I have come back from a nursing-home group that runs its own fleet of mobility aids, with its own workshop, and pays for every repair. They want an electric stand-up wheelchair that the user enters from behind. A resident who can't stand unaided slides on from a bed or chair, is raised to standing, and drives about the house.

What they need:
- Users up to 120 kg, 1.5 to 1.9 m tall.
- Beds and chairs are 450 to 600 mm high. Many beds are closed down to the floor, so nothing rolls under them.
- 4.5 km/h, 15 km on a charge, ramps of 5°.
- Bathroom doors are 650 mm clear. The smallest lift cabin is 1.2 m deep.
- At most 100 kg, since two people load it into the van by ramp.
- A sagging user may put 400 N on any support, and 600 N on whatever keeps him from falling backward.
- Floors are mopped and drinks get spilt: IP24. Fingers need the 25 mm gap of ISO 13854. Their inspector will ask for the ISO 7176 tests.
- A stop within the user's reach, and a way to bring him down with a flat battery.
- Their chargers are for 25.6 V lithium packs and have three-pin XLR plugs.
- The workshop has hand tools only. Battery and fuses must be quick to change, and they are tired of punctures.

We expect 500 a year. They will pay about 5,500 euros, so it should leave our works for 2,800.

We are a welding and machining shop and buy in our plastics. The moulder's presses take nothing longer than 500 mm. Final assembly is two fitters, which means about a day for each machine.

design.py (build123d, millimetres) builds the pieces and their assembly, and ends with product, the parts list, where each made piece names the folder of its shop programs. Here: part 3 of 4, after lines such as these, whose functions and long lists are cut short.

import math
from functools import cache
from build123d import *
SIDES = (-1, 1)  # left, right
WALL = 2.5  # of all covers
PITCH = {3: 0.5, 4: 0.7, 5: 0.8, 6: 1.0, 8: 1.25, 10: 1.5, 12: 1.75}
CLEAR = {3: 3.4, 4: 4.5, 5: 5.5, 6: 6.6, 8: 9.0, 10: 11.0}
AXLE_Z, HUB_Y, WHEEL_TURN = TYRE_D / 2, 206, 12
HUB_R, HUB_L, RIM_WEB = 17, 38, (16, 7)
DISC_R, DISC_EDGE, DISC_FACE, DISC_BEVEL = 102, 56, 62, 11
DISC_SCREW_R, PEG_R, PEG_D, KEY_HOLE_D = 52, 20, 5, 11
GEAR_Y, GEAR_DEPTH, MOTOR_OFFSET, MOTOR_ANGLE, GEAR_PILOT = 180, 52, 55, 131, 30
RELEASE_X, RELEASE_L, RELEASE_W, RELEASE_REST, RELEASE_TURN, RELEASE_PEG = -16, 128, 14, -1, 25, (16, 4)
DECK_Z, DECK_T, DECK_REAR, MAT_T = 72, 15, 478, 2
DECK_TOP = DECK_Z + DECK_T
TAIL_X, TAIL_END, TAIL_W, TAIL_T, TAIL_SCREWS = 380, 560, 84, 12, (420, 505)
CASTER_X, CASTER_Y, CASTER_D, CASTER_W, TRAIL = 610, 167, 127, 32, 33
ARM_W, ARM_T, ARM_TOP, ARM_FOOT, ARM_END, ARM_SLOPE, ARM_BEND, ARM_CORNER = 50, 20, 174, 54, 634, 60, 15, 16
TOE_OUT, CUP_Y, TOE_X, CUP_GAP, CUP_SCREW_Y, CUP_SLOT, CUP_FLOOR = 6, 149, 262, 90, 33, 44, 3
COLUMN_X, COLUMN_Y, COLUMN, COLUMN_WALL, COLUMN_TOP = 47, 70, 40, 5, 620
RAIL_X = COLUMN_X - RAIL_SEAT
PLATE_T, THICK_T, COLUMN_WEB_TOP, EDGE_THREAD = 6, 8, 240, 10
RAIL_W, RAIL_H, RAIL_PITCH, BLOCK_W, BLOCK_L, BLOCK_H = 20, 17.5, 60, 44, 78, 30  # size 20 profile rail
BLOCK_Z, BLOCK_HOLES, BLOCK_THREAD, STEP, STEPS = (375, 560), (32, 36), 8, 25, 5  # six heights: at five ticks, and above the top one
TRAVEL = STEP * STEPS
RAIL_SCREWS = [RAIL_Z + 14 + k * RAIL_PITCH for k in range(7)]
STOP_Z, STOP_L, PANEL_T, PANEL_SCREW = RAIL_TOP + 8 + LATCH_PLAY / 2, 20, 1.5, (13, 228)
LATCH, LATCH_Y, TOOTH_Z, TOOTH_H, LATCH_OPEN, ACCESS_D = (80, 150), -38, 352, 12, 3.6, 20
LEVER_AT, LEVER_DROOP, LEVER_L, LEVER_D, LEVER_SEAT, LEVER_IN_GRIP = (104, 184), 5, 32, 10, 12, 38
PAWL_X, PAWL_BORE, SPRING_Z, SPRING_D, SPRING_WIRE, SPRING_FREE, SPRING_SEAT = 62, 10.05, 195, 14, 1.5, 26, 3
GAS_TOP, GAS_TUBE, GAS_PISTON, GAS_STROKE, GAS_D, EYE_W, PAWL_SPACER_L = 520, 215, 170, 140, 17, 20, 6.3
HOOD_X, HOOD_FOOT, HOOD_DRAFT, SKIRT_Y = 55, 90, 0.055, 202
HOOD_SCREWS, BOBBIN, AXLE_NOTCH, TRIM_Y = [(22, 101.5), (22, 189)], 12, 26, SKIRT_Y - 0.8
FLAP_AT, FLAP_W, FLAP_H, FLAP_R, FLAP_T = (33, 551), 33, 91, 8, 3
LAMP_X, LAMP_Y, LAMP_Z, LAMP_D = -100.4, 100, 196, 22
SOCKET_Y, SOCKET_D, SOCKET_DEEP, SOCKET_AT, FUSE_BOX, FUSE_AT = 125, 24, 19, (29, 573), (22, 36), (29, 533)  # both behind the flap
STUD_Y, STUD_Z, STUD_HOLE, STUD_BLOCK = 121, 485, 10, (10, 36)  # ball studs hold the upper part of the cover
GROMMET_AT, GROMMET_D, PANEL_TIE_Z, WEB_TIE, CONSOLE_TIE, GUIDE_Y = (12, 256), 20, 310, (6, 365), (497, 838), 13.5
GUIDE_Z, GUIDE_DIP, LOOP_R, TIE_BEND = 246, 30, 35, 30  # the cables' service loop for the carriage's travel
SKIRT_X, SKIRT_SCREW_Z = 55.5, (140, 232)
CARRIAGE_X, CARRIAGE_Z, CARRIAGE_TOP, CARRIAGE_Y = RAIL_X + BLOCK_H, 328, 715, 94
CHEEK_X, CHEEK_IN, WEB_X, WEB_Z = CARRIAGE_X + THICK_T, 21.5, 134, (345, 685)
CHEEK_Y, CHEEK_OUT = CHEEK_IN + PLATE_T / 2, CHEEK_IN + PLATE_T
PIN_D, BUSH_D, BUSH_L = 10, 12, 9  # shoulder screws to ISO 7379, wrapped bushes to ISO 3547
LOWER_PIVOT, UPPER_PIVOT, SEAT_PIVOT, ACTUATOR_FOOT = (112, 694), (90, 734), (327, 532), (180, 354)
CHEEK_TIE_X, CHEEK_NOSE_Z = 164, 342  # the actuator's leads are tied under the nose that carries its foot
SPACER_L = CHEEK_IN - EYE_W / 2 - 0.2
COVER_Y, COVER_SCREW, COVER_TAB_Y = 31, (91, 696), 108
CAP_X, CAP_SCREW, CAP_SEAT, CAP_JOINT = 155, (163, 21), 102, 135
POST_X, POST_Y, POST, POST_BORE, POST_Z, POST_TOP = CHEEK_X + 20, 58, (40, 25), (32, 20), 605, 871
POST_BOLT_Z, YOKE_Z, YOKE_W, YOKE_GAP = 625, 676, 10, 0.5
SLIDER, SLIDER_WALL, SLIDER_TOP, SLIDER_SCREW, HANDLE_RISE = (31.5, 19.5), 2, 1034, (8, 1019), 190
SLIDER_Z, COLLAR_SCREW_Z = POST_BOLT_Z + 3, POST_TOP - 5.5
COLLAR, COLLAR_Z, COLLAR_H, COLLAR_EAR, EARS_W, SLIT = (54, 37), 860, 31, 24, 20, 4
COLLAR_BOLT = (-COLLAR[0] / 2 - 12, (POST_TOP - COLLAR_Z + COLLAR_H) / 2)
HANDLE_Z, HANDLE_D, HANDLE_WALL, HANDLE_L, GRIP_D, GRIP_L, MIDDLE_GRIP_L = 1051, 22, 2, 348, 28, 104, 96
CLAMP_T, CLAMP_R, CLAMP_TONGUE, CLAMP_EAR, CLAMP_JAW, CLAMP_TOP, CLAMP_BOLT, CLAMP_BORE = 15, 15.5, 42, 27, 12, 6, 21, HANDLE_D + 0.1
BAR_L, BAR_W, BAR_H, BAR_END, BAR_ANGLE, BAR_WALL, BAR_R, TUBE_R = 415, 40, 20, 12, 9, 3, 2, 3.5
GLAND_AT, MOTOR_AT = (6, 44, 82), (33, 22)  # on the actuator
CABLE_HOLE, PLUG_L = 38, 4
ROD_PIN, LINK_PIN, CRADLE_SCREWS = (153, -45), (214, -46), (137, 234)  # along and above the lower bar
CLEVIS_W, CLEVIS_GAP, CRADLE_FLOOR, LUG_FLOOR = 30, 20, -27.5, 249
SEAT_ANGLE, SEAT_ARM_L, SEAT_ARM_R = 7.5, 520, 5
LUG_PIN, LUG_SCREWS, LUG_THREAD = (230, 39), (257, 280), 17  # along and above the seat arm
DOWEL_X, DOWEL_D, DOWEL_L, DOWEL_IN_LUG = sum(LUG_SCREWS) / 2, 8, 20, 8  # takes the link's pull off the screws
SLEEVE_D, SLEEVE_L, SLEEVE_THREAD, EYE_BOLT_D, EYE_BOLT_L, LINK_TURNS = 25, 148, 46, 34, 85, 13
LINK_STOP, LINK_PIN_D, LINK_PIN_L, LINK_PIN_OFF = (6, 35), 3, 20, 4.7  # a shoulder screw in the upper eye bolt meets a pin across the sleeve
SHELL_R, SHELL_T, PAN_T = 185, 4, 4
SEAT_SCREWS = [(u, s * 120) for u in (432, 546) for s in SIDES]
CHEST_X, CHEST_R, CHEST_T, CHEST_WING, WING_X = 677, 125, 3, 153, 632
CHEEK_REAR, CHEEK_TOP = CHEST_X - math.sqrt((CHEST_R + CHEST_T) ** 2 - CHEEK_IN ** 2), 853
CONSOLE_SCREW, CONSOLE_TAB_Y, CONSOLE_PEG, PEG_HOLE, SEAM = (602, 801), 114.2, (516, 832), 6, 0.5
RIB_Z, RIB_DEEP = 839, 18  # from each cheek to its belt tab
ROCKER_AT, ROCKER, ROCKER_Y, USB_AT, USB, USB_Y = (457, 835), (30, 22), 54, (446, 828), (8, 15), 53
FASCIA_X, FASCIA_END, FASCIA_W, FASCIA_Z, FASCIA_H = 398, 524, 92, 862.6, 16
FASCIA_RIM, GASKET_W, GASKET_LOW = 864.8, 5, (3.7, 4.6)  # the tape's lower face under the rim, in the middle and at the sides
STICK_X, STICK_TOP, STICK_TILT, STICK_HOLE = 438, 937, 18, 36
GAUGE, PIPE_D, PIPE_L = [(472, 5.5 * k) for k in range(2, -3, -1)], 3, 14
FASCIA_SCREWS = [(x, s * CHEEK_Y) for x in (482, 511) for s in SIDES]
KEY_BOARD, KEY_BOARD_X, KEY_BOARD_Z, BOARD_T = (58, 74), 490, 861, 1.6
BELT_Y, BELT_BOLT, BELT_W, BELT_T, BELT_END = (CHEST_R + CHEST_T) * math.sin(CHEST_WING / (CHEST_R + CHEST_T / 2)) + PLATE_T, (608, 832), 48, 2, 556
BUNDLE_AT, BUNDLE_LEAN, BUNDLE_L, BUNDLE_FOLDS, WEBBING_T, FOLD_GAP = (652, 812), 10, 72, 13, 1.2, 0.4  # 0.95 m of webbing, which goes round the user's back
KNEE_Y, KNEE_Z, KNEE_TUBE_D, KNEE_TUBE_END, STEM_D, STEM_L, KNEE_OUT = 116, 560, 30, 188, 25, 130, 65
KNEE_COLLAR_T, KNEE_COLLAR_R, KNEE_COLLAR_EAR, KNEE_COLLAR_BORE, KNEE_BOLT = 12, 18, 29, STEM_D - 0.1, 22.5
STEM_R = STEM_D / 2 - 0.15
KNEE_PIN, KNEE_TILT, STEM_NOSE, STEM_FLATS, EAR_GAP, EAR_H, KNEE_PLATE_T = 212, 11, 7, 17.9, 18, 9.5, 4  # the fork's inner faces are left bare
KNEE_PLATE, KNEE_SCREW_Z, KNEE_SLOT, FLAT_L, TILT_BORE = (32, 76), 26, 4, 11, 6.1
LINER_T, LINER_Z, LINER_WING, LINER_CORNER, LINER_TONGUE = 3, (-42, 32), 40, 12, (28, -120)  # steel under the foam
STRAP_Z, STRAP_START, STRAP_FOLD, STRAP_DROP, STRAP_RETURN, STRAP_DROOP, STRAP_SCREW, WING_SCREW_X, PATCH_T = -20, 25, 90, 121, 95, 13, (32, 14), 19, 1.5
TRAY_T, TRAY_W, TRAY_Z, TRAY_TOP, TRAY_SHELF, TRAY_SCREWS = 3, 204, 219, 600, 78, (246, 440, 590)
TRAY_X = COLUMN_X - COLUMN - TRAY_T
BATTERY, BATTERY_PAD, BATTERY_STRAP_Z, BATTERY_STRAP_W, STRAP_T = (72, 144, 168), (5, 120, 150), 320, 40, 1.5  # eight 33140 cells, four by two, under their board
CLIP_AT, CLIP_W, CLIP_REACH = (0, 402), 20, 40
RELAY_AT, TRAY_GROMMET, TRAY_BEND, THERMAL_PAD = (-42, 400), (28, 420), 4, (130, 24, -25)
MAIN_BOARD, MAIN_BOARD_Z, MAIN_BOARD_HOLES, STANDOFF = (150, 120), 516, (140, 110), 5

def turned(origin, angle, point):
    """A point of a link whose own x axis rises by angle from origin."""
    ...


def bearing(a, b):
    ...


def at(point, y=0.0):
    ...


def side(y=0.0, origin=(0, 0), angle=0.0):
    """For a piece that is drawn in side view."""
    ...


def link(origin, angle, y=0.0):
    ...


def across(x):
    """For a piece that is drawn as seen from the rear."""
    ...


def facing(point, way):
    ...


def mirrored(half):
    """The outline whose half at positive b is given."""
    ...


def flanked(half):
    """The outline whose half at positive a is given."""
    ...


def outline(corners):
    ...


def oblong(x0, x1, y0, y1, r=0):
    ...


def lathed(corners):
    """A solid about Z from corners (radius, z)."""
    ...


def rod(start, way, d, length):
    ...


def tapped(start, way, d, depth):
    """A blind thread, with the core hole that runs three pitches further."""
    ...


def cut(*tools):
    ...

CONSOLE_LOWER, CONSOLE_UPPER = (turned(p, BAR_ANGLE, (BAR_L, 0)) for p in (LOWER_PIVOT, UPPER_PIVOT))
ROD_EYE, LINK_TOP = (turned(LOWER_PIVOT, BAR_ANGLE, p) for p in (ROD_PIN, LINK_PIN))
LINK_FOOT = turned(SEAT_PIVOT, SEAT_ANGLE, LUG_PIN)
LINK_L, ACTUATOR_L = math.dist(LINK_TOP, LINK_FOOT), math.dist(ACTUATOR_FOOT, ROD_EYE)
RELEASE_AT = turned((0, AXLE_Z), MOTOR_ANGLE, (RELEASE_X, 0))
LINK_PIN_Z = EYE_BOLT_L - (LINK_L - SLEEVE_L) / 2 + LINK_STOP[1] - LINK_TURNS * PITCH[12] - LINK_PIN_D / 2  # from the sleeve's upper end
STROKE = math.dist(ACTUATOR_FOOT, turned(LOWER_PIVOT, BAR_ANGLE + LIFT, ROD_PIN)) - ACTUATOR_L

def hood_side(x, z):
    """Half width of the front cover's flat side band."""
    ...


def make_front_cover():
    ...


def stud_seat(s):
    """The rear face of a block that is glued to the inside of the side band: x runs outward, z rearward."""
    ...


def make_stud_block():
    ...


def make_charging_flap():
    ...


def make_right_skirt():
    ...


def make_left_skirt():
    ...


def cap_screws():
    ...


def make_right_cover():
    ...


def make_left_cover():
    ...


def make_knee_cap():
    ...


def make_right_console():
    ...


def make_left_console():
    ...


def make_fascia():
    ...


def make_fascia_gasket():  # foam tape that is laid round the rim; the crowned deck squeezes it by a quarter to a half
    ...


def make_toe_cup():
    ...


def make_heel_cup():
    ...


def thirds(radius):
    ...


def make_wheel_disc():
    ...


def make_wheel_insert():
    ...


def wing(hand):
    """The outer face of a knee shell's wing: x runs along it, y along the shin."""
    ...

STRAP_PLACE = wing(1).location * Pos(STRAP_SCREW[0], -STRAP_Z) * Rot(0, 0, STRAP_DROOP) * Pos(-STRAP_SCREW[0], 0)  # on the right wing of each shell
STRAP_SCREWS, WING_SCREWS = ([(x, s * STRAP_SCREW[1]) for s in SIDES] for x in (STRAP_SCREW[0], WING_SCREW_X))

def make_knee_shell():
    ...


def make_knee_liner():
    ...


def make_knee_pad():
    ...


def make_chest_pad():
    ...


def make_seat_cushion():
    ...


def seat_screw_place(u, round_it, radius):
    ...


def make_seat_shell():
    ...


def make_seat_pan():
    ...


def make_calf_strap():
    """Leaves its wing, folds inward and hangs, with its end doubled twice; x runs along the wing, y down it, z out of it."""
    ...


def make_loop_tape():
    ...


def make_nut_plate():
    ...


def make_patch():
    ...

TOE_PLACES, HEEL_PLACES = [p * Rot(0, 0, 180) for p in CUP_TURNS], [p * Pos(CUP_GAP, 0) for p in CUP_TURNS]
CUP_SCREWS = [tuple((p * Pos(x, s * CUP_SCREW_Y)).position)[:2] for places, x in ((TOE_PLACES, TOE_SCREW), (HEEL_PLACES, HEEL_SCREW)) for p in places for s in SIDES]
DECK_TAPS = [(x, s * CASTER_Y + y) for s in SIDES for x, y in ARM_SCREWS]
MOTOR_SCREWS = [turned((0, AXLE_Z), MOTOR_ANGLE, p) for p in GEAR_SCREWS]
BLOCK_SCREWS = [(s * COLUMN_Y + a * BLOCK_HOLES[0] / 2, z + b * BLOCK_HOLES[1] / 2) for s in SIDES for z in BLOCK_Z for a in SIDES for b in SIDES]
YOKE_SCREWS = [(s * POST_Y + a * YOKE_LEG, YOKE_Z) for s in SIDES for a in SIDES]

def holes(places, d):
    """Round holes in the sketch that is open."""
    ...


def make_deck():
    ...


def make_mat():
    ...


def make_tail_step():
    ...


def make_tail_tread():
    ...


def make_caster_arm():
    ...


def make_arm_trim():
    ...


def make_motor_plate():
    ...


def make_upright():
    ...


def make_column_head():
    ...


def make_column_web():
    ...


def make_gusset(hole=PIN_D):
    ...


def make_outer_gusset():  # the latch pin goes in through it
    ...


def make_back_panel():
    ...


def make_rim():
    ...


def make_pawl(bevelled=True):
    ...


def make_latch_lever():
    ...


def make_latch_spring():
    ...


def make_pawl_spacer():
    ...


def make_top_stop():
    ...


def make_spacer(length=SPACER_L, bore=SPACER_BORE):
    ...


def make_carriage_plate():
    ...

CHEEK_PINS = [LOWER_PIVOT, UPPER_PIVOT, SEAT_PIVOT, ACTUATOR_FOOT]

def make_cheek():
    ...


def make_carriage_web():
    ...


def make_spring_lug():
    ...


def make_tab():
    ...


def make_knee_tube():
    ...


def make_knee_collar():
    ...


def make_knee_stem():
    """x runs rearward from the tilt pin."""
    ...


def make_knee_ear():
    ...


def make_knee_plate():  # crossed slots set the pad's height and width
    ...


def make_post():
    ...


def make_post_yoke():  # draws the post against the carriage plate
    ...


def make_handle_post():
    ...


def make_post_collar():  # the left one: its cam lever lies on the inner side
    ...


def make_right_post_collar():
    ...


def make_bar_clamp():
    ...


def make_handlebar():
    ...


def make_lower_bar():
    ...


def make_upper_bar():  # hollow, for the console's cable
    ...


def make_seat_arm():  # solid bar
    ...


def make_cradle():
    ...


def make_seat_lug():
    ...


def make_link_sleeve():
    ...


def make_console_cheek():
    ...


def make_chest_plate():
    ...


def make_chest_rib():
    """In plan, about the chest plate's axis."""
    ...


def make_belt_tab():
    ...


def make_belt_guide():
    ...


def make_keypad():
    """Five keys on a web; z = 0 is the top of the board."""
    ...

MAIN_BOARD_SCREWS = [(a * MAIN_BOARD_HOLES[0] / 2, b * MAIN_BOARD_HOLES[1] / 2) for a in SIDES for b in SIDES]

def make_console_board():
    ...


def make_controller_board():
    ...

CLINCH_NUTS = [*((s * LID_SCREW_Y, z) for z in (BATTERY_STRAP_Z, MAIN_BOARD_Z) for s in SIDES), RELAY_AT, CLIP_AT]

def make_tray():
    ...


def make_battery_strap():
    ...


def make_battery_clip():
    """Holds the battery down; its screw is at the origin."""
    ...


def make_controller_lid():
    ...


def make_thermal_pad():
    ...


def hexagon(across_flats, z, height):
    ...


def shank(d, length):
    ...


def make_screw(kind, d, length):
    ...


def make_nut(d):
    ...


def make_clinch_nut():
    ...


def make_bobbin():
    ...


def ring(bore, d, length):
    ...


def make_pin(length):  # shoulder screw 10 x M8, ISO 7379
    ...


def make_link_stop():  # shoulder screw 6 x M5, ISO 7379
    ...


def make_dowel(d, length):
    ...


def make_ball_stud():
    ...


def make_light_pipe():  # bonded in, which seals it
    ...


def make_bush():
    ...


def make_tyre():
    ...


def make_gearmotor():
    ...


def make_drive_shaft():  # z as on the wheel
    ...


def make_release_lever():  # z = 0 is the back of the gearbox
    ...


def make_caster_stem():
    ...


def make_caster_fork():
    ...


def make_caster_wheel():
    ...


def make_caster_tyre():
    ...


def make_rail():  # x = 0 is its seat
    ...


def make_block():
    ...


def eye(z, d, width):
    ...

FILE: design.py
def make_gas_tube():
    with BuildPart() as gas:
        add([eye(0, 18, EYE_W), rod((0, 0, 0), (0, 0, 1), 10, 16), lathed([(0, 15), (GAS_D / 2, 15, 3), (GAS_D / 2, GAS_TUBE, 2), (0, GAS_TUBE)])])
        cut(eye(0, PIN_D + 0.1, EYE_W), rod((0, 0, 25), (0, 0, 1), 10.1, GAS_TUBE), rod((0, 0, GAS_PISTON - (TRAVEL + GAS_STROKE) / 2), (0, 0, 1), 14.1, GAS_STROKE + 10))
    return gas.part


def make_gas_rod():
    top = GAS_TOP - LATCH[1]
    with BuildPart() as piston:
        add(lathed([(0, GAS_PISTON), (7, GAS_PISTON), (7, GAS_PISTON + 10), (5, GAS_PISTON + 10), (5, top - 5), (7, top - 5), (7, top), (3, top), (3, top + 17), (0, top + 17)]))
    return piston.part


def make_actuator():  # z runs from the foot pin toward the rod's eye
    with BuildPart() as case:
        with BuildSketch(Plane.XY.offset(22)):  # screw housing
            add(oblong(-24, 22, -19, 19, 8))
        extrude(amount=218)
        with BuildSketch(Plane.XY.offset(31)):  # worm gear
            add(oblong(-4, 55, -19, 44, 6))
        extrude(amount=67)
        fillet(case.edges().group_by(Axis.Z)[0], 4)
        add(facing(GLAND_AT, (0, 1, 0)) * lathed([(0, 0), (7, 0), (7, 2), (5, 3), (4.5, 8, 1), (0, 8)]))  # cable gland
        cut(Pos(*MOTOR_AT) * hexagon(6, 31, 10))  # a key turns the worm here, to let the user down without power
        with Locations((*MOTOR_AT, 98)):  # motor
            add(lathed([(0, 0), (20, 0), (20, 84, 4), (0, 84)]))
        add([eye(0, 22, EYE_W), rod((0, 0, 0), (0, 0, 1), 19, 23), rod((0, 0, 240), (0, 0, 1), 28, 58)])
        cut(eye(0, PIN_D + 0.1, EYE_W), rod((0, 0, 100), (0, 0, 1), 19.1, 200), rod((0, 0, 109), (0, 0, 1), 24.1, STROKE + 22))
    return case.part


def make_actuator_rod():
    with BuildPart() as push_rod:
        add([rod((0, 0, 110), (0, 0, 1), 24, 20), rod((0, 0, 130), (0, 0, 1), 19, ACTUATOR_L - 130), eye(ACTUATOR_L, 20, CLEVIS_GAP - 0.4)])
        cut(eye(ACTUATOR_L, PIN_D + 0.1, CLEVIS_GAP))
    return push_rod.part

def make_eye_bolt(tapped_tip=False):
    with BuildPart() as bolt:
        add(eye(0, EYE_BOLT_D, 13))
        fillet(bolt.edges().filter_by(GeomType.CIRCLE), 3)
        add([eye(0, 16, CLEVIS_GAP - 0.4), lathed([*shank(12, EYE_BOLT_L), (6, -10), (0, -10)])])
        cut(eye(0, PIN_D + 0.05, CLEVIS_GAP))
        if tapped_tip:
            cut(tapped((0, 0, -EYE_BOLT_L), (0, 0, 1), 5, 12))
    return bolt.part


def make_cam_lever():  # its blade lies along x
    with BuildPart() as lever:
        add(lathed([*shank(5, EARS_W), (2.5, 0), (5.5, 0), (5.5, 3), (0, 3)]))
        with BuildSketch(Plane.XZ):
            add(outline([(-5, 2, 4), (5, 2, 2), (6, 10, 2), (44, 10, 1), (44, 13, 1), (-5, 14, 5)]))
        extrude(amount=5, both=True)
    return lever.part


def make_grip():
    r, bore = GRIP_D / 2, 0.97 * HANDLE_D / 2
    ribs = [p for z in range(12, GRIP_L - 12, 14) for p in ((r, z), (r - 0.8, z + 1), (r, z + 2))]
    with BuildPart() as grip:
        add(lathed([(bore, 0), (r, 0, 1), *ribs, (r, GRIP_L, 2.5), (1.5, GRIP_L), (1.5, GRIP_L - 3), (bore, GRIP_L - 3)]))
    return grip.part


def make_middle_grip():
    bore = 0.97 * HANDLE_D / 2
    with BuildPart() as grip:
        add(lathed(mirrored([(bore, MIDDLE_GRIP_L / 2), (GRIP_D / 2, MIDDLE_GRIP_L / 2, 2)])))
    return grip.part


def make_lever_grip():
    with BuildPart() as grip:
        add(lathed([(0.95 * LEVER_D / 2, 0), (7, 0, 1), (8.5, 18, 60), (8, 44, 2), (0, 44), (0, LEVER_IN_GRIP), (0.95 * LEVER_D / 2, LEVER_IN_GRIP)]))
        with BuildSketch(Plane.XY.offset(10)), PolarLocations(9.6, 8):
            Circle(2)
        extrude(amount=40, mode=Mode.SUBTRACT)
    return grip.part


def barb(d, z):
    """The catch of a snap-in unit, behind a panel whose back is at z."""
    return [(d / 2 - 0.1, z - 5), (d / 2 + 0.7, z - 0.1), (d / 2 - 0.1, z - 0.1)]


STICK_Z = FASCIA_Z + FASCIA_H - 8


def make_joystick():  # z = 0 is the stick's pivot; the gate stops it all round
    gate = [turned((0, 0), -STICK_TILT, (3, z)) for z in (6.4, 11.5)]
    with BuildPart() as base:
        add(lathed([(0, -32), (STICK_HOLE / 2 - 1, -32), *barb(STICK_HOLE, 8 - WALL), (STICK_HOLE / 2, 8), (22, 8), (22, gate[1][1], 1), gate[1], gate[0], (0, gate[0][1])]))
        Sphere(7.55, mode=Mode.SUBTRACT)
    return base.part


def make_stick():
    top = STICK_TOP - STICK_Z
    with BuildPart() as stick:
        add(lathed([(0, 0), (3, 0), (3, 33), (21, 26.5), (23, 27, 0.6), (17, 37, 14), (7, 43, 2), (10, top, 3), (0, top)]))
        Sphere(7.5)
    return stick.part


def make_gaiter():
    z = turned((0, 0), -STICK_TILT, (3, 11.5))[1]
    folds = [(20, z), (20, z + 2), (15, z + 5), (19, z + 8), (13, z + 11), (18.5, z + 13.5), (12, z + 16)]
    with BuildPart() as gaiter:
        add(lathed([*folds, *((r - 2, h) for r, h in folds[::-1])]))
    return gaiter.part


def snap_in_case(size, deep, bezel, panel=2):
    """Its catches are on the short sides."""
    w, h = size
    with BuildPart() as case:
        Box(w - 0.2, h - 0.2, deep, align=(Align.CENTER, Align.CENTER, Align.MAX))
        with BuildSketch():
            RectangleRounded(w + 4.4, h + 4.4, 1.8)
        extrude(amount=bezel)
        with BuildSketch(Plane.XZ if w > h else Plane.YZ):
            add(outline(flanked(barb(max(size), -panel)[:2])))
        extrude(amount=min(size) / 4, both=True)
    return case.part


def make_rocker():
    with BuildPart() as switch:
        add(snap_in_case(ROCKER, 19, 9))
        with BuildSketch(Plane.XZ):
            Polygon((-12, 8), (12, 8), (12, 13.5), (0, 10.5), (-12, 10), align=None)
        extrude(amount=8.5, both=True)
    return switch.part


def make_usb_socket():  # mouth to USB type A
    with BuildPart() as socket:
        add(snap_in_case(USB, 14, 5))
        with Locations((0, 0, 5)):
            Box(5.1, 12.5, 9, align=(Align.CENTER, Align.CENTER, Align.MAX), mode=Mode.SUBTRACT)
    return socket.part


def make_fuse_holder():
    with BuildPart() as holder:
        add(snap_in_case(FUSE_BOX, 20, 2, PANEL_T))
        with BuildSketch(Plane.XY.offset(2)), GridLocations(0, 16, 1, 2):  # the fuses' heads
            RectangleRounded(19, 5, 1)
        extrude(amount=4)
    return holder.part


def make_cable_guide():  # grips the gas spring's tube, keeps the cables off the carriage's edges, and leads them down into their loop
    with BuildPart() as guide:
        with BuildSketch():
            Circle(GAS_D / 2 + 1.5)
            Circle(GAS_D / 2, mode=Mode.SUBTRACT)
            add(oblong(0.5 - GAS_D / 2, GAS_D / 2 - 0.5, -20, 0), mode=Mode.SUBTRACT)
        extrude(amount=7, both=True)
        with BuildSketch(Plane.YZ.rotated((0, GUIDE_DIP, 0))), Locations((GUIDE_Y, 0)):
            SlotOverall(20, 9, rotation=90)
            SlotOverall(17.4, 6.4, rotation=90, mode=Mode.SUBTRACT)
        extrude(amount=4, both=True)
    return guide.part


def make_cable_tie(wall, bundle):  # the cable runs along x
    with BuildPart() as tie:
        add(lathed([(0, -wall - 5), *barb(CLEAR[6], -wall), (CLEAR[6] / 2 - 0.1, 0), (6, 0), (5, 2), (0, 2)]))
        with Locations(facing((-2.3, 0, 2 + bundle / 2), (1, 0, 0))):
            add(ring(bundle, bundle + 2, 4.6))
    return tie.part


def make_edge_tie(wall, bundle):  # its clip is pushed over a plate's edge at z = 0; the cable runs along x
    with BuildPart() as tie:
        with BuildSketch(Plane.YZ):
            add(outline(flanked([(wall / 2, 0), (wall / 2, -8), (wall / 2 + 0.8, -9), (wall / 2 + 1.5, -9), (wall / 2 + 1.5, 2, 1)])))
        extrude(amount=5, both=True)
        with Locations(facing((-2.3, 0, 2 + bundle / 2), (1, 0, 0))):
            add(ring(bundle, bundle + 2, 4.6))
    return tie.part


def make_charging_socket():  # three-pin XLR
    with BuildPart() as socket:
        add(lathed([(0, -SOCKET_DEEP), (10, -SOCKET_DEEP), *barb(SOCKET_D, -PANEL_T), (SOCKET_D / 2, 0), (14, 0), (14, 3), (9.6, 3), (9.6, -8), (8, -8), (8, 2), (0, 2)]))
        add([rod((*p, -SOCKET_DEEP), (0, 0, -1), 2.5, 4) for p in thirds(4)])  # solder cups
        cut(*(rod((*p, 2), (0, 0, -1), 2.4, 12) for p in thirds(4)))
    return socket.part


def make_lamp():
    with BuildPart() as lamp:
        add(lathed([(0, -13), (LAMP_D / 2 - 1, -13), *barb(LAMP_D, -4), (LAMP_D / 2, 0), (14, 0), (13, 3, 2), (0, 5)]))
    return lamp.part


def make_tube_plug():
    with BuildPart() as plug:
        with BuildSketch():
            RectangleRounded(BAR_H - 2 * BAR_WALL + 0.4, BAR_W - 2 * BAR_WALL + 0.4, 1.5)
        extrude(amount=-PLUG_L)
    return plug.part


def make_grommet(wall, hole=GROMMET_D):
    r = hole / 2
    with BuildPart() as grommet:
        add(lathed([(r - 2, -1.2), (r + 1.2, -1.2), (r + 1.2, 0), (r, 0), (r, wall), (r + 2.5, wall), (r + 2.5, wall + 1.5), (r - 2, wall + 1.5)]))
    return grommet.part


def make_battery():
    with BuildPart() as pack:
        Box(*BATTERY, align=(Align.MAX, Align.CENTER, Align.MIN))
        fillet(pack.edges(), 5)
    return pack.part


def make_battery_pad():
    with BuildPart() as pad:
        Box(*BATTERY_PAD, align=(Align.MAX, Align.CENTER, Align.CENTER))
    return pad.part


def tabbed_box(w, h, deep):
    """A unit with one screw tab below it."""
    with BuildPart() as unit:
        with BuildSketch(), Locations((0, h / 2 + 7)):
            RectangleRounded(w, h, 2)
        extrude(amount=deep)
        with BuildSketch():
            RectangleRounded(12, 16, 3)
            holes([(0, 0)], CLEAR[4])
        extrude(amount=2)
    return unit.part


def make_belt():  # it hangs doubled, and has a steel eye at its screw
    (x, z), half = BELT_BOLT, BELT_W / 2
    with BuildPart() as belt:
        with BuildSketch():
            add(outline([(x - 11, z + 14, 5), (WING_X - 8, z + half), (WING_X + 8, z + half, 8), (677, 780, 20), (673, 733), (663, 697, 60), (661, BELT_END - 1), (661 - BELT_W, BELT_END + 1),
                         (617, 714, 60), (627, 762), (WING_X + 5, z - half), (WING_X - 8, z - half), (x - 11, z - 14, 5)]))
            holes([BELT_BOLT], CLEAR[6])
        extrude(amount=BELT_T)
    return belt.part


def make_buckle():
    with BuildPart() as buckle:
        with BuildSketch(Plane.XY.offset(-4)):
            add(outline([(610, 750, 5), (621, 763, 4), (630, 745), (678, 729, 3), (678, 703, 4), (668, 696, 4), (632, 708, 5)]))
        extrude(amount=18)
        chamfer(buckle.edges().group_by(Axis.Z)[-1], 2)
        with Locations(Pos(655, 710, 14) * Rot(0, 0, -16)):  # the latch's mouth
            Box(32, 8, 14, mode=Mode.SUBTRACT)
            with Locations((0, 0, -3.5)):  # the latch's pin and its two rollers
                Cylinder(1.5, 34, rotation=(0, 90, 0))
                with GridLocations(16, 0, 2, 1):
                    Cylinder(3, 10, rotation=(0, 90, 0))
        cut(*(rod((*p, 14), (0, 0, -1), d, 3) for p, d in (((620, 753), 3.5), ((622, 742), 4.5), ((635, 715), 5))))  # rivets
        cut(make_belt())
    return buckle.part


BUNDLE_T = BUNDLE_FOLDS * (WEBBING_T + FOLD_GAP) - FOLD_GAP
BUNDLE = Pos(*BUNDLE_AT) * Rot(0, 0, -BUNDLE_LEAN)  # in side view


def make_long_belt():
    (x, z), half, pitch = BELT_BOLT, BELT_W / 2, WEBBING_T + FOLD_GAP
    with BuildPart() as belt:
        with BuildSketch(BUNDLE):
            with GridLocations(pitch, 0, BUNDLE_FOLDS, 1):
                Rectangle(WEBBING_T, BUNDLE_L)
            for k in range(BUNDLE_FOLDS - 1):
                end = (-1) ** (k + 1)
                with Locations((k * pitch + WEBBING_T + (FOLD_GAP - BUNDLE_T) / 2, end * BUNDLE_L / 2)):
                    Circle(WEBBING_T + FOLD_GAP / 2)
                    with Locations((0, -end)):
                        Rectangle(FOLD_GAP, 2, mode=Mode.SUBTRACT)
        extrude(amount=-BELT_W)
        with BuildSketch():  # steel eye and lead
            add(outline([(x - 11, z + 14, 5), (WING_X - 8, z + half), (WING_X + 4, z + half), *(tuple((BUNDLE * Pos(WEBBING_T - BUNDLE_T / 2, h)).position)[:2] for h in (BUNDLE_L / 2, -4)),
                         (WING_X - 8, z - half), (x - 11, z - 14, 5)]))
            holes([BELT_BOLT], CLEAR[6])
        extrude(amount=-BELT_T)
    return belt.part


def make_belt_keeper():
    with BuildPart() as keeper:
        with BuildSketch(Plane.XZ.offset(14)):
            RectangleRounded(BUNDLE_T + 2.4, BELT_W + 2.4, 1.3)
            Rectangle(BUNDLE_T, BELT_W, mode=Mode.SUBTRACT)
        extrude(amount=-5)
    return keeper.part


def make_belt_tongue():  # its slide sets the belt's length; the blade latches in the buckle
    with BuildPart() as tongue:
        with BuildSketch(Plane.YZ):
            add(outline(mirrored([(0, BELT_W / 2 + 3, 3), (-26, BELT_W / 2 + 3, 3), (-26, 14, 1), (-48, 14, 6)])))
            add([oblong(-8, -5, -BELT_W / 2, BELT_W / 2, 1), oblong(-41, -33, -7, 7, 2)], mode=Mode.SUBTRACT)
        extrude(amount=BELT_T)
        with BuildSketch(*(Plane.XY.offset(s * (BELT_W / 2 + 2)) for s in SIDES)):
            add(outline([(0, -3), (10, -5, 3), (10, -21, 3), (0, -23)]))
        extrude(amount=1, both=True)
        add(rod((6, -13, -BELT_W / 2 - 2), (0, 0, 1), 5, BELT_W + 4))
    return tongue.part


if __name__ == "__main__":
    X, Y, Z = Vector(1, 0, 0), Vector(0, 1, 0), Vector(0, 0, 1)

    def on_axle(y, angle):
        return [Plane((0, s * y, AXLE_Z), x_dir=at(turned((0, 0), angle, (1, 0))), z_dir=Y * s).location for s in SIDES]

    def on_tray(y, z, out=0.0):
        return Plane((TRAY_X - out, y, z), x_dir=-Y, z_dir=-X).location

    def both_sides(points, y):
        """Places that look outward from each side."""
        return [facing(at(p, s * y), Y * s) for s in SIDES for p in points]

    def copies(piece, places):
        return [place * piece for place in places]

    wheels, motors = on_axle(HUB_Y, WHEEL_TURN), on_axle(GEAR_Y, MOTOR_ANGLE)
    casters = [Pos(CASTER_X, s * CASTER_Y) for s in SIDES]
    caster_axles = [side(s * CASTER_Y, (CASTER_X - TRAIL, CASTER_D / 2)) for s in SIDES]
    arms, posts = [Pos(0, s * CASTER_Y) for s in SIDES], [Pos(POST_X, s * POST_Y) for s in SIDES]
    lower, upper, seat = link(LOWER_PIVOT, BAR_ANGLE), link(UPPER_PIVOT, BAR_ANGLE), link(SEAT_PIVOT, SEAT_ANGLE)
    link_angle, actuator = bearing(LINK_TOP, LINK_FOOT), link(ACTUATOR_FOOT, bearing(ACTUATOR_FOOT, ROD_EYE) - 90)
    knees = [link((KNEE_PIN, KNEE_Z), KNEE_TILT, s * KNEE_Y) for s in SIDES]
    shells = [p * Pos(EAR_H + KNEE_PLATE_T, 0) for p in knees]
    knee_collars = [Plane((KNEE_TUBE_END + KNEE_COLLAR_T / 2, s * KNEE_Y, KNEE_Z), x_dir=Y * s, z_dir=X * s).location for s in SIDES]
    knee_screws = [p * facing((EAR_H, 0, s * KNEE_SCREW_Z), -X) for p in knees for s in SIDES]
    straps = [p * STRAP_PLACE for p in shells]
    strap_screws = [p * Pos(*q, BELT_T) for p in straps for q in STRAP_SCREWS]
    ties = [Plane((WEB_X, *WEB_TIE), x_dir=Z, z_dir=-X).location, Plane(at(CONSOLE_TIE, CHEEK_IN), x_dir=Z, z_dir=-Y).location]
    cheek_tie = Plane((CHEEK_TIE_X, CHEEK_Y, CHEEK_NOSE_Z), x_dir=X, z_dir=-Z).location
    sleeve = link(LINK_TOP, link_angle - 90) * Pos(0, 0, (LINK_L - SLEEVE_L) / 2)
    bundle, studs = side(BELT_Y + BELT_W / 2) * BUNDLE, [stud_seat(s) for s in SIDES]
    lever = facing(at(LEVER_AT, LATCH_Y), at(turned((0, 0), -LEVER_DROOP, (1, 0))))
    stops = [facing((COLUMN_X + PANEL_T, s * COLUMN_Y, STOP_Z), X) for s in SIDES]
    stick, flap_side = Pos(STICK_X, 0, STICK_Z), hood_side(*FLAP_AT)
    flap_way = Vector(-HOOD_DRAFT, -1, flap_side - hood_side(FLAP_AT[0], FLAP_AT[1] + 1))
    long_pins, short_pins = [*CHEEK_PINS, CONSOLE_LOWER, CONSOLE_UPPER], [ROD_EYE, LINK_TOP, LINK_FOOT]
    pin_ends = [facing(at(p, y), Y) for points, y in ((long_pins, CHEEK_OUT), (short_pins, CLEVIS_W / 2), ([LATCH], CHEEK_OUT)) for p in points]
    clamp_bolts = [(POST_X + a * SLIDER_SCREW[0], SLIDER_SCREW[1]) for a in SIDES]
    tray_screws = [on_tray(*p, 2 if p == RELAY_AT else STRAP_T) for p in CLINCH_NUTS]
    button_m4, cap_m5 = make_screw("ISO7380", 4, 8), make_screw("ISO4762", 5, 16)

    assembly = Compound(children=[
        Pos(0, 0, DECK_Z) * make_deck(),  # Deck-1
        *copies(make_upright(), [Pos(COLUMN_X - COLUMN / 2, s * COLUMN_Y) for s in SIDES]),  # Upright
        Pos(COLUMN_X - COLUMN / 2, 0, COLUMN_TOP) * make_column_head(),  # Column head-1
        across(COLUMN_X - THICK_T) * make_column_web(),  # Column web-1
        *copies(make_gusset(), [side(s * CHEEK_Y) for s in SIDES]),  # Gusset
        *copies(make_outer_gusset(), [side(s * COLUMN_Y) for s in SIDES]),  # Outer gusset
        *copies(make_motor_plate(), [side(s * (GEAR_Y + PLATE_T / 2)) for s in SIDES]),  # Motor plate
        *copies(make_caster_arm(), arms),  # Caster arm
        *copies(make_screw("ISO10642", 8, 30), [facing((*p, ARM_FOOT), -Z) for p in DECK_TAPS]),  # Arm screw
        *copies(make_arm_trim(), arms),  # Arm trim
        *copies(make_caster_stem(), casters),  # Caster stem
        *copies(make_caster_fork(), casters),  # Caster fork
        *copies(make_caster_wheel(), caster_axles),  # Caster wheel
        *copies(make_caster_tyre(), caster_axles),  # Caster tyre
        Pos(0, 0, DECK_TOP) * make_mat(),  # Mat-1
        Pos(0, 0, DECK_TOP) * make_tail_step(),  # Tail step-1
        Pos(0, 0, DECK_TOP + TAIL_T) * make_tail_tread(),  # Tail tread-1
        *copies(make_screw("ISO7380", 8, 25), [facing((x, 0, DECK_Z), -Z) for x in TAIL_SCREWS]),  # Tail screw
        *copies(make_toe_cup(), TOE_PLACES),  # Toe cup
        *copies(make_heel_cup(), HEEL_PLACES),  # Heel cup
        *copies(make_screw("ISO7380", 5, 40), [Pos(*p, DECK_TOP + MAT_T + CUP_FLOOR) for p in CUP_SCREWS]),  # Cup screw
        *copies(make_nut(5), [facing((*p, DECK_Z), -Z) for p in CUP_SCREWS]),  # Cup nut
        *copies(make_gearmotor(), motors),  # Gearmotor
        *copies(make_drive_shaft(), wheels),  # Drive shaft
        *copies(make_release_lever(), [Plane(at(RELEASE_AT, s * (GEAR_Y - GEAR_DEPTH)), x_dir=at(turned((0, 0), RELEASE_REST, (1, 0))), z_dir=Y * s).location for s in SIDES]),  # Freewheel lever
        *copies(make_screw("ISO7380", 6, 16), both_sides(MOTOR_SCREWS, GEAR_Y + PLATE_T)),  # Motor screw
        *copies(make_rim(), wheels),  # Rim
        *copies(make_tyre(), wheels),  # Tyre
        *copies(ring(13, 24, 2.5), [p * Pos(0, 0, HUB_L) for p in wheels]),  # Hub washer
        *copies(make_nut(12), [p * Pos(0, 0, HUB_L + 2.5) for p in wheels]),  # Hub nut
        *copies(make_wheel_disc(), wheels),  # Wheel disc
        *copies(button_m4, [p * Pos(*q, HUB_L + WALL) for p in wheels for q in thirds(DISC_SCREW_R)]),  # Disc screw
        *copies(make_wheel_insert(), [p * Pos(0, 0, DISC_FACE) for p in wheels]),  # Wheel insert
        make_back_panel(),  # Back panel-1
        *copies(button_m4, [facing((COLUMN_X + PANEL_T, s * PANEL_SCREW[0], PANEL_SCREW[1]), X) for s in SIDES]),  # Panel screw
        facing((COLUMN_X, *GROMMET_AT), X) * make_grommet(PANEL_T),  # Panel grommet-1
        Plane((COLUMN_X, GROMMET_AT[0], PANEL_TIE_Z), x_dir=Z, z_dir=-X).location * make_cable_tie(PANEL_T, 13),  # Panel tie-1
        side(-SOCKET_Y, SOCKET_AT) * make_charging_socket(),  # Charging socket-1
        side(-SOCKET_Y, FUSE_AT) * make_fuse_holder(),  # Fuse holder-1
        *copies(make_grommet(PANEL_T, STUD_HOLE), [facing((COLUMN_X, s * STUD_Y, STUD_Z), X) for s in SIDES]),  # Stud grommet
        *copies(make_rail(), [Pos(RAIL_X, s * COLUMN_Y) for s in SIDES]),  # Rail
        *copies(cap_m5, [facing((RAIL_X + RAIL_H - 8.5, s * COLUMN_Y, z), X) for s in SIDES for z in RAIL_SCREWS]),  # Rail screw
        *copies(make_block(), [Pos(RAIL_X, s * COLUMN_Y, z) for s in SIDES for z in BLOCK_Z]),  # Rail block
        *copies(make_top_stop(), stops),  # Top stop
        *copies(make_screw("ISO7380", 5, 30), [p * Pos(0, 0, STOP_L) for p in stops]),  # Stop screw
        *copies(make_spacer(), both_sides([LATCH, ACTUATOR_FOOT], CHEEK_IN - SPACER_L)),  # Spacer
        side(LATCH_Y) * make_pawl(),  # Pawl-1
        side(-CHEEK_OUT, LATCH) * make_pawl_spacer(),  # Pawl spacer-1
        lever * make_latch_lever(),  # Latch lever-1
        lever * Pos(0, 0, LEVER_L) * make_lever_grip(),  # Lever grip-1
        facing((COLUMN_X - SPRING_SEAT, LATCH_Y, SPRING_Z), X) * make_latch_spring(),  # Latch spring-1
        side(CHEEK_OUT - 70, LATCH) * make_pin(70),  # Latch pin-1
        Pos(at(LATCH)) * make_gas_tube(),  # Gas spring tube-1
        Pos(at(LATCH)) * make_gas_rod(),  # Gas spring rod-1
        Pos(LATCH[0], 0, GUIDE_Z) * make_cable_guide(),  # Cable guide-1
        Pos(LATCH[0], 0, GAS_TOP + THICK_T) * make_nut(6),  # Gas spring nut-1
        across(CARRIAGE_X) * make_carriage_plate(),  # Carriage plate-1
        *copies(make_cheek(), [side(s * CHEEK_Y) for s in SIDES]),  # Cheek
        across(WEB_X) * make_carriage_web(),  # Carriage web-1
        Pos(0, 0, GAS_TOP) * make_spring_lug(),  # Spring lug-1
        *copies(make_tab(), [side(s * (y - PLATE_T / 2), p, a) for p, y, a in ((COVER_SCREW, COVER_TAB_Y, 0), (CONSOLE_SCREW, CONSOLE_TAB_Y, 180)) for s in SIDES]),  # Tab
        *copies(make_knee_tube(), [facing((CHEEK_X, s * KNEE_Y, KNEE_Z), X) for s in SIDES]),  # Knee tube
        *copies(make_knee_collar(), knee_collars),  # Knee collar
        *copies(make_screw("ISO4762", 5, 14), [facing((CHEEK_X, *p), X) for p in BLOCK_SCREWS]),  # Block screw
        *copies(make_cable_tie(PLATE_T, 5), ties),  # Cable tie
        cheek_tie * make_edge_tie(PLATE_T, 10),  # Actuator tie-1
        lower * make_lower_bar(),  # Lower bar-1
        upper * make_upper_bar(),  # Upper bar-1
        *copies(make_grommet(BAR_WALL), [upper * facing((x, 0, s * (BAR_H / 2 - BAR_WALL)), Z * s) for x, s in ((CABLE_HOLE, -1), (BAR_L - CABLE_HOLE, 1))]),  # Bar grommet
        *copies(make_tube_plug(), [upper * Pos(x, 0) * Rot(0, s * 90, 0) for x, s in ((-BAR_END, -1), (BAR_L + BAR_END, 1))]),  # Tube plug
        lower * make_cradle(),  # Cradle-1
        *copies(make_screw("ISO10642", 8, 35), [lower * Pos(x, 0, BAR_H / 2) for x in CRADLE_SCREWS]),  # Cradle screw
        *copies(make_bush(), [p for q in (LOWER_PIVOT, CONSOLE_LOWER, UPPER_PIVOT, CONSOLE_UPPER, SEAT_PIVOT) for p in both_sides([q], BAR_W / 2)]),  # Bush
        *copies(make_pin(2 * CHEEK_OUT), [side(-CHEEK_OUT, p) for p in long_pins]),  # Pivot pin
        *copies(make_pin(CLEVIS_W), [side(-CLEVIS_W / 2, p) for p in short_pins]),  # Clevis pin
        *copies(ring(8.4, 16, 1.6), pin_ends),  # Pin washer
        *copies(make_nut(8), [p * Pos(0, 0, 1.6) for p in pin_ends]),  # Pin nut
        actuator * make_actuator(),  # Actuator-1
        actuator * make_actuator_rod(),  # Actuator rod-1
        link(LINK_TOP, link_angle + 90) * make_eye_bolt(True),  # Upper eye bolt-1
        link(LINK_FOOT, link_angle - 90) * make_eye_bolt(),  # Lower eye bolt-1
        sleeve * make_link_sleeve(),  # Link sleeve-1
        link(LINK_TOP, link_angle - 90) * Pos(0, 0, EYE_BOLT_L + LINK_STOP[1]) * make_link_stop(),  # Link stop-1
        sleeve * facing((-LINK_PIN_L / 2, LINK_PIN_OFF, LINK_PIN_Z), X) * make_dowel(LINK_PIN_D, LINK_PIN_L),  # Link pin-1
        seat * make_seat_arm(),  # Seat arm-1
        seat * make_seat_pan(),  # Seat pan-1
        seat * make_seat_lug(),  # Seat lug-1
        seat * Pos(DOWEL_X, 0, BAR_H / 2 + DOWEL_IN_LUG - DOWEL_L) * make_dowel(DOWEL_D, DOWEL_L),  # Lug dowel-1
        *copies(make_screw("ISO7380", 6, 35), [seat * facing((x, 0, -BAR_H / 2), -Z) for x in LUG_SCREWS]),  # Lug screw
        seat * make_seat_cushion(),  # Seat cushion-1
        seat * make_seat_shell(),  # Seat shell-1
        *copies(make_screw("ISO10642", 4, 8), [seat * facing(*seat_screw_place(*p, SHELL_R)) for p in SEAT_SCREWS]),  # Seat screw
        *copies(make_console_cheek(), [side(s * CHEEK_Y) for s in SIDES]),  # Console cheek
        Plane((CHEST_X - CHEST_R, 0, 0), x_dir=Z, z_dir=X).location * make_chest_plate(),  # Chest plate-1
        *copies(make_belt_tab(), [side(s * (BELT_Y - PLATE_T / 2), BELT_BOLT) for s in SIDES]),  # Belt tab
        *copies(make_chest_rib(), [Pos(CHEST_X, 0, RIB_Z + PLATE_T / 2) * Rot(turn, 0, 0) for turn in (180, 0)]),  # Chest rib
        make_chest_pad(),  # Chest pad-1
        side(-BELT_Y) * make_belt(),  # Belt-1
        side(-BELT_Y) * make_buckle(),  # Belt buckle-1
        side(BELT_Y) * make_long_belt(),  # Long belt-1
        bundle * make_belt_keeper(),  # Belt keeper-1
        bundle * Pos(BUNDLE_T / 2, -BUNDLE_L / 4) * Rot(0, 0, 3 * BUNDLE_LEAN) * make_belt_tongue(),  # Belt tongue-1
        *copies(make_screw("ISO7380", 6, 8), both_sides([BELT_BOLT], BELT_Y + BELT_T)),  # Belt screw
        *copies(make_belt_guide(), [Plane((WING_X, s * BELT_Y, BELT_BOLT[1]), x_dir=Y * s, z_dir=X).location for s in SIDES]),  # Belt guide
        make_left_console(),  # Left console shell-1
        make_right_console(),  # Right console shell-1
        *copies(button_m4, both_sides([CONSOLE_SCREW], CONSOLE_TAB_Y + WALL)),  # Console screw
        side(-ROCKER_Y, ROCKER_AT) * make_rocker(),  # Power and stop switch-1
        Plane(at(USB_AT, USB_Y), x_dir=X, z_dir=Y).location * make_usb_socket(),  # USB socket-1
        *copies(ring(3.2, 6, KEY_BOARD_Z - CHEEK_TOP), [Pos(*p, CHEEK_TOP) for p in FASCIA_SCREWS]),  # Board spacer
        Pos(KEY_BOARD_X, 0, KEY_BOARD_Z) * make_console_board(),  # Console board-1
        Pos(0, 0, FASCIA_Z) * make_keypad(),  # Keypad-1
        make_fascia(),  # Fascia-1
        Pos(0, 0, FASCIA_RIM) * make_fascia_gasket(),  # Fascia gasket-1
        *copies(make_light_pipe(), [Pos(*p, FASCIA_Z + FASCIA_H) for p in GAUGE]),  # Light pipe
        *copies(make_screw("ISO7380", 3, 20), [Pos(*p, FASCIA_Z + WALL) for p in FASCIA_SCREWS]),  # Fascia screw

        stick * make_joystick(),  # Joystick-1
        stick * make_stick(),  # Joystick knob-1
        stick * make_gaiter(),  # Joystick gaiter-1
        *copies(make_post(), posts),  # Post
        *copies(make_screw("ISO7380", 6, 50), [facing((CHEEK_X + POST[0], s * POST_Y, POST_BOLT_Z), X) for s in SIDES]),  # Post bolt
        *copies(make_post_yoke(), [p * Pos(0, 0, YOKE_Z) for p in posts]),  # Post yoke
        *copies(make_screw("ISO7380", 5, 16), [facing((CARRIAGE_X, *p), -X) for p in YOKE_SCREWS]),  # Yoke screw
        posts[0] * Pos(0, 0, COLLAR_Z) * make_post_collar(),  # Post collar-1
        posts[1] * Pos(0, 0, COLLAR_Z) * make_right_post_collar(),  # Right post collar-1
        *copies(make_screw("ISO7380", 4, 16), [p * facing((COLLAR[0] / 2, 0, COLLAR_SCREW_Z), X) for p in posts]),  # Collar screw
        *copies(make_cam_lever(), [*(p * Plane((COLLAR_BOLT[0], -s * EARS_W / 2, COLLAR_Z + COLLAR_BOLT[1]), x_dir=X, z_dir=-Y * s).location for p, s in zip(posts, SIDES)),
                                   *(p * Plane((EARS_W / 2, -KNEE_BOLT, 0), x_dir=Y, z_dir=X).location for p in knee_collars)]),  # Cam lever
        *copies(make_handle_post(), posts),  # Handle post
        *copies(make_bar_clamp(), [side(s * POST_Y, (POST_X, HANDLE_Z)) for s in SIDES]),  # Bar clamp
        *copies(make_screw("ISO7380", 4, 25), both_sides(clamp_bolts, POST_Y + SLIDER[1] / 2)),  # Clamp bolt
        *copies(make_nut(4), [facing(at(p, s * (POST_Y - SLIDER[1] / 2)), -Y * s) for s in SIDES for p in clamp_bolts]),  # Clamp nut
        *copies(cap_m5, [p * Pos(CLAMP_BOLT, 0, HANDLE_Z + CLAMP_TOP) for p in posts]),  # Pinch screw
        side(HANDLE_L / 2, (POST_X, HANDLE_Z)) * make_handlebar(),  # Handlebar-1
        *copies(make_grip(), both_sides([(POST_X, HANDLE_Z)], HANDLE_L / 2 + 3 - GRIP_L)),  # Grip
        side(0, (POST_X, HANDLE_Z)) * make_middle_grip(),  # Middle grip-1
        *copies(make_knee_stem(), [Pos(KNEE_PIN, s * KNEE_Y, KNEE_Z) for s in SIDES]),  # Knee stem
        *copies(make_knee_plate(), [p * across(EAR_H) for p in knees]),  # Knee plate
        *copies(make_knee_ear(), [p * side(s * (EAR_GAP + KNEE_PLATE_T) / 2) for p in knees for s in SIDES]),  # Knee ear
        *copies(make_screw("ISO4762", 6, 35), both_sides([(KNEE_PIN, KNEE_Z)], KNEE_Y + EAR_GAP / 2 + KNEE_PLATE_T)),  # Tilt bolt
        *copies(make_nut(6), [facing((KNEE_PIN, s * (KNEE_Y - EAR_GAP / 2 - KNEE_PLATE_T), KNEE_Z), -Y * s) for s in SIDES]),  # Tilt nut
        *copies(make_knee_shell(), shells),  # Knee shell
        *copies(make_knee_liner(), shells),  # Knee liner
        *copies(make_nut_plate(), [p * across(WALL + LINER_T) for p in shells]),  # Nut plate
        *copies(ring(5.3, 15, 2), knee_screws),  # Knee washer
        *copies(make_screw("ISO7380", 5, 20), [p * Pos(0, 0, 2) for p in knee_screws]),  # Knee screw
        *copies(make_knee_pad(), shells),  # Knee pad
        *copies(make_patch(), [p * wing(-1).location for p in shells]),  # Hook patch
        *copies(make_screw("ISO7380", 4, 6), [p * Pos(*q) for p in straps for q in WING_SCREWS]),  # Wing screw
        *copies(make_calf_strap(), straps),  # Calf strap
        *copies(make_loop_tape(), [p * Pos(STRAP_FOLD, STRAP_DROP - STRAP_RETURN / 2, z) for p in straps for z in (-6 * BELT_T - PATCH_T, -8 * BELT_T)]),  # Loop tape
        *copies(ring(4.3, 9, 0.8), strap_screws),  # Strap washer
        *copies(make_screw("ISO7380", 4, 10), [p * Pos(0, 0, 0.8) for p in strap_screws]),  # Strap screw
        make_tray(),  # Equipment tray-1
        *copies(make_screw("ISO7380", 5, 10), [on_tray(s * COLUMN_Y, z) for s in SIDES for z in TRAY_SCREWS]),  # Tray screw
        on_tray(*TRAY_GROMMET, -TRAY_T) * make_grommet(TRAY_T),  # Tray grommet-1
        *copies(make_clinch_nut(), [facing((TRAY_X + TRAY_T, *p), X) for p in CLINCH_NUTS]),  # Clinch nut
        Pos(TRAY_X, 0, TRAY_Z + TRAY_T + BATTERY[2] / 2) * make_battery_pad(),  # Battery pad-1
        Pos(TRAY_X - BATTERY_PAD[0], 0, TRAY_Z + TRAY_T) * make_battery(),  # Battery-1
        on_tray(0, BATTERY_STRAP_Z) * make_battery_strap(),  # Battery strap-1
        on_tray(*CLIP_AT) * make_battery_clip(),  # Battery clip-1
        on_tray(*RELAY_AT) * tabbed_box(28, 28, 26),  # Main relay-1
        *copies(ring(3, 4.2, STANDOFF + TRAY_T), [on_tray(y, MAIN_BOARD_Z + z, -TRAY_T) for y, z in MAIN_BOARD_SCREWS]),  # Standoff
        on_tray(0, MAIN_BOARD_Z + THERMAL_PAD[2]) * make_thermal_pad(),  # Thermal pad-1
        on_tray(0, MAIN_BOARD_Z, STANDOFF) * make_controller_board(),  # Controller board-1
        *copies(make_screw("ISO7380", 3, 8), [on_tray(y, MAIN_BOARD_Z + z, STANDOFF + BOARD_T) for y, z in MAIN_BOARD_SCREWS]),  # Board screw
        on_tray(0, MAIN_BOARD_Z) * make_controller_lid(),  # Controller lid-1
        *copies(button_m4, tray_screws),  # Equipment screw
        make_front_cover(),  # Front cover-1
        *copies(make_stud_block(), studs),  # Stud block
        *copies(make_ball_stud(), studs),  # Ball stud
        *copies(make_lamp(), [facing((LAMP_X, s * LAMP_Y, LAMP_Z), -X) for s in SIDES]),  # Lamp
        Plane(at(FLAP_AT, -flap_side - 0.4), x_dir=(1, -HOOD_DRAFT, 0), z_dir=flap_way).location * make_charging_flap(),  # Charging flap-1
        *copies(make_bobbin(), both_sides(HOOD_SCREWS, GEAR_Y + PLATE_T)),  # Cover bobbin
        *copies(button_m4, both_sides(HOOD_SCREWS, SKIRT_Y - HOOD_DRAFT * (HOOD_X - HOOD_SCREWS[0][0] - 3.8))),  # Front cover screw
        make_left_skirt(),  # Left skirt-1
        make_right_skirt(),  # Right skirt-1
        *copies(make_screw("ISO7380", 4, 10), [facing((SKIRT_X + WALL, s * (GEAR_Y + PLATE_T / 2), z), X) for s in SIDES for z in SKIRT_SCREW_Z]),  # Skirt screw
        make_left_cover(),  # Left carriage cover-1
        make_right_cover(),  # Right carriage cover-1
        *copies(button_m4, both_sides([COVER_SCREW], COVER_TAB_Y + WALL)),  # Carriage cover screw
        *copies(make_knee_cap(), [Pos(0, 0, 2 * KNEE_Z) * Rot(180, 0, 0), Location()]),  # Knee arm cap
        *copies(make_screw("TAPPING", 2.9, 45), [facing(at(p, s * (CAP_SEAT - WALL)), -Y * s) for s in SIDES for p in cap_screws()]),  # Cap screw
    ])

    def n(name, *numbers):
        return [f"{name}-{k}" for k in numbers]

    def upto(name, last, first=1):
        return n(name, *range(first, last + 1))

    def made(folder, material, finish, **more):
        return {"folder": folder, "material": material, "finish": finish, **more}

    def unit(name, finish, material, grams, *threads):
        return {"bought": name, "finish": finish, "material": material, "grams": grams, **({"threads": list(threads)} if threads else {})}

    def thread(male, d, start, end):
        return {"male": male, "d": d, "pitch": PITCH[d], "from": list(start), "to": list(end)}

    def hinge(name, on, moves, point, y=0.0, **more):
        """About an axis across the machine; a positive turn lifts what lies behind it."""
        return {"name": name, "type": "hinge", "on": on, "moves": moves, "at": at(point, y), "axis": -Y, **more}

    def put(copies_, way, travel, **more):
        return {"put": [copies_] if isinstance(copies_, str) else copies_, "from": way, "travel": travel, **more}

    def via(copy, *path):
        return {"put": [copy] if isinstance(copy, str) else copy, "path": list(path)}

    def group(name, *steps):
        return {"group": name, "steps": list(steps)}

    def first(*copies_):
        return {"put": list(copies_)}

    def pinned(pin, k):
        return [put(pin, -Y, 90), put(f"Pin washer-{k}", Y, 20), put(f"Pin nut-{k}", Y, 20)]

    def cable(d, *runs, finish="black rubber"):
        """Each run is a body and the points that the cable passes on it; an Axis also sets its direction there."""
        stations = [(body, p.position, p.direction) if isinstance(p, Axis) else (body, Vector(p), None) for body, *points in runs for p in points]
        ways = [(b[1] - a[1]).normalized() for a, b in zip(stations, stations[1:])]
        return {"d": d, "finish": finish, "through": [[body, p, (a + b).normalized() if way is None else way] for (body, p, way), a, b in zip(stations, [ways[0], *ways], [*ways, ways[-1]])]}

    def terminal(y):
        """The way out of a connector on the controller's lower edge."""
        return [(TRAY_X - 11, y, MAIN_BOARD_Z - MAIN_BOARD[1] / 2 + z) for z in (1, -9)]

    def service_loop(z):
        """From the guide down to the bottom of the loop, which sinks as the carriage is lowered; z: its place in the guide."""
        centre = turned((LATCH[0], GUIDE_Z), -GUIDE_DIP, (0, LOOP_R))
        return [Axis(at(turned(centre, a, (0, z - LOOP_R)), GUIDE_Y), at(turned((0, 0), a, (1, 0)))) for a in (-GUIDE_DIP, 0)]

    def loop_end(up):
        """Out of the loop, and round into the tie under the cheek; up: its place in the tie."""
        centre = (cheek_tie * Pos(0, 0, 7 + TIE_BEND)).position
        return [Axis(centre + at(turned((0, 0), a, (0, TIE_BEND + up)), y), at(turned((0, 0), a, (1, 0)))) for a, y in ((45, -3), (0, 0))]

    def trunk(x, y, z):
        """Through the tray's grommet, down between the uprights, through the tie, out of the back panel and into the service loop; x and y: its place in the bundle, z: in the guide."""
        down = [(26, 410), (36, 370), (COLUMN_X - 8.5, PANEL_TIE_Z), (26, 282)]
        return [(TRAY_X + 1, TRAY_GROMMET[0] + y, TRAY_GROMMET[1] + x), *((a + x, GROMMET_AT[0] + y, b) for a, b in down),
                *((a, GROMMET_AT[0] + y, GROMMET_AT[1] + b + x) for a, b in ((31 + x, 6), (COLUMN_X + 1, 0))), *service_loop(z)]

    S235, S355, ALU, PROFILE = "mild steel S235", "structural steel S355", "aluminium 6061-T6", "aluminium 6063-T6"
    BLACK, SATIN, WHITE, BEIGE, DARK = "#1b1b1d paint", "#222224 paint", "#e4e6e4 plastic", "#b4b1a0 plastic", "#1d1d1f plastic"
    ANODISED = "black anodised"
    GEARMOTOR = "geared DC motor 24 V 250 W, brushed, 20 N m at the shaft of its 32:1 gearbox, with spring brake 2 N m, two-channel Hall encoder, suppression, and freewheel release with detent and switch"
    CASTER, RAIL = "swivel caster 127 x 32 with M12 stem, 125 kg", "profile rail size 20, 388 long, with two blocks"
    ACTUATOR = "linear actuator 24 V 4000 N, self-locking worm and screw, limit switches, potentiometer, suppression and socket for lowering by hand"
    GAS_SPRING, JOYSTICK, BELT = f"gas spring 300 N, {GAS_STROKE} stroke", "Hall joystick 5 V, two axes with two channels each, sprung to centre", "two-part belt 48 mm, 1.3 m, with lift-latch buckle"
    hands = list(zip((1, 2), SIDES, ("left", "right")))
    knee_swing = math.degrees(math.atan2(STEM_R, STEM_NOSE) - math.acos(EAR_H / math.hypot(STEM_R, STEM_NOSE)))
    seat_point, seat_up, rod_way = (seat * Pos(SEAT_ARM_L - 70, 0, 60)).position, (seat * Pos(Z)).position - seat.position, (at(ROD_EYE) - at(ACTUATOR_FOOT)).normalized()
    link_way, bar_way = (at(LINK_FOOT) - at(LINK_TOP)).normalized(), at(turned((0, 0), BAR_ANGLE, (1, 0)))
    bar_up, lever_way, knee_way = bar_way.cross(Y), at(turned((0, 0), -LEVER_DROOP, (1, 0))), at(turned((0, 0), KNEE_TILT, (1, 0)))
    along_wing = (straps[0] * Pos(X)).position - straps[0].position

    bar_entry = [(-11, -17), (0, -8), (14, 0), (40, 1), (80, 0)]  # the console's cable, from each grommet into the upper bar

    def outward(place):
        return (place * Pos(Z)).position - place.position

    def on_upper(x, z):
        return (upper * Pos(x, 0, z)).position

    product = {
        "name": "Electric stand-up wheelchair robot, rear entry",
        "yearly": 500,
        "pieces": {
            "Deck": made("deck", S235, BLACK), "Upright": made("upright", S355, BLACK), "Column head": made("column_head", S235, BLACK),
            "Column web": made("column_web", S235, BLACK), "Gusset": made("gusset", S235, BLACK), "Outer gusset": made("outer_gusset", S235, BLACK),
            "Motor plate": made("motor_plate", S235, BLACK),
            "Caster arm": made("caster_arm", S235, BLACK), "Arm trim": made("arm_trim", "cherry", "#97604a paint"),
            "Mat": made("mat", "rubber EPDM", "#4d4d4f plastic"), "Tail step": made("tail_step", S235, BLACK), "Tail tread": made("tail_tread", "rubber EPDM", "#414143 plastic"),
            "Toe cup": made("toe_cup", "ABS", WHITE), "Heel cup": made("heel_cup", "ABS", WHITE),
            "Rim": made("rim", "aluminium A356", "aluminium"), "Wheel disc": made("wheel_disc", "ASA", "#dedbcf plastic"), "Wheel insert": made("wheel_insert", "TPE", DARK),
            "Back panel": made("back_panel", "aluminium 5052-H32", "#9a9c9e paint"), "Spacer": made("spacer", "stainless steel 303", "stainless steel"),
            "Pawl": made("pawl", S355, "zinc steel"), "Latch lever": made("latch_lever", S355, "zinc steel"),
            "Pawl spacer": made("pawl_spacer", "stainless steel 303", "stainless steel"), "Top stop": made("top_stop", "stainless steel 303", "stainless steel"),
            "Latch spring": made("latch_spring", "stainless steel 304", "stainless steel"),
            "Carriage plate": made("carriage_plate", S355, BLACK), "Cheek": made("cheek", S355, BLACK), "Carriage web": made("carriage_web", S355, BLACK),
            "Spring lug": made("spring_lug", S355, BLACK), "Tab": made("tab", S235, BLACK), "Knee tube": made("knee_tube", S235, BLACK), "Knee collar": made("knee_collar", S355, BLACK),
            "Lower bar": made("lower_bar", ALU, SATIN), "Upper bar": made("upper_bar", ALU, SATIN), "Cradle": made("cradle", ALU, SATIN),
            "Link sleeve": made("link_sleeve", ALU, SATIN), "Seat arm": made("seat_arm", S355, BLACK), "Seat pan": made("seat_pan", S355, BLACK),
            "Seat lug": made("seat_lug", ALU, SATIN), "Seat cushion": made("seat_cushion", "foam", BEIGE), "Seat shell": made("seat_shell", "plywood", "#a8552c paint"),
            "Console cheek": made("console_cheek", S235, BLACK), "Chest plate": made("chest_plate", S355, BLACK), "Belt tab": made("belt_tab", S235, BLACK),
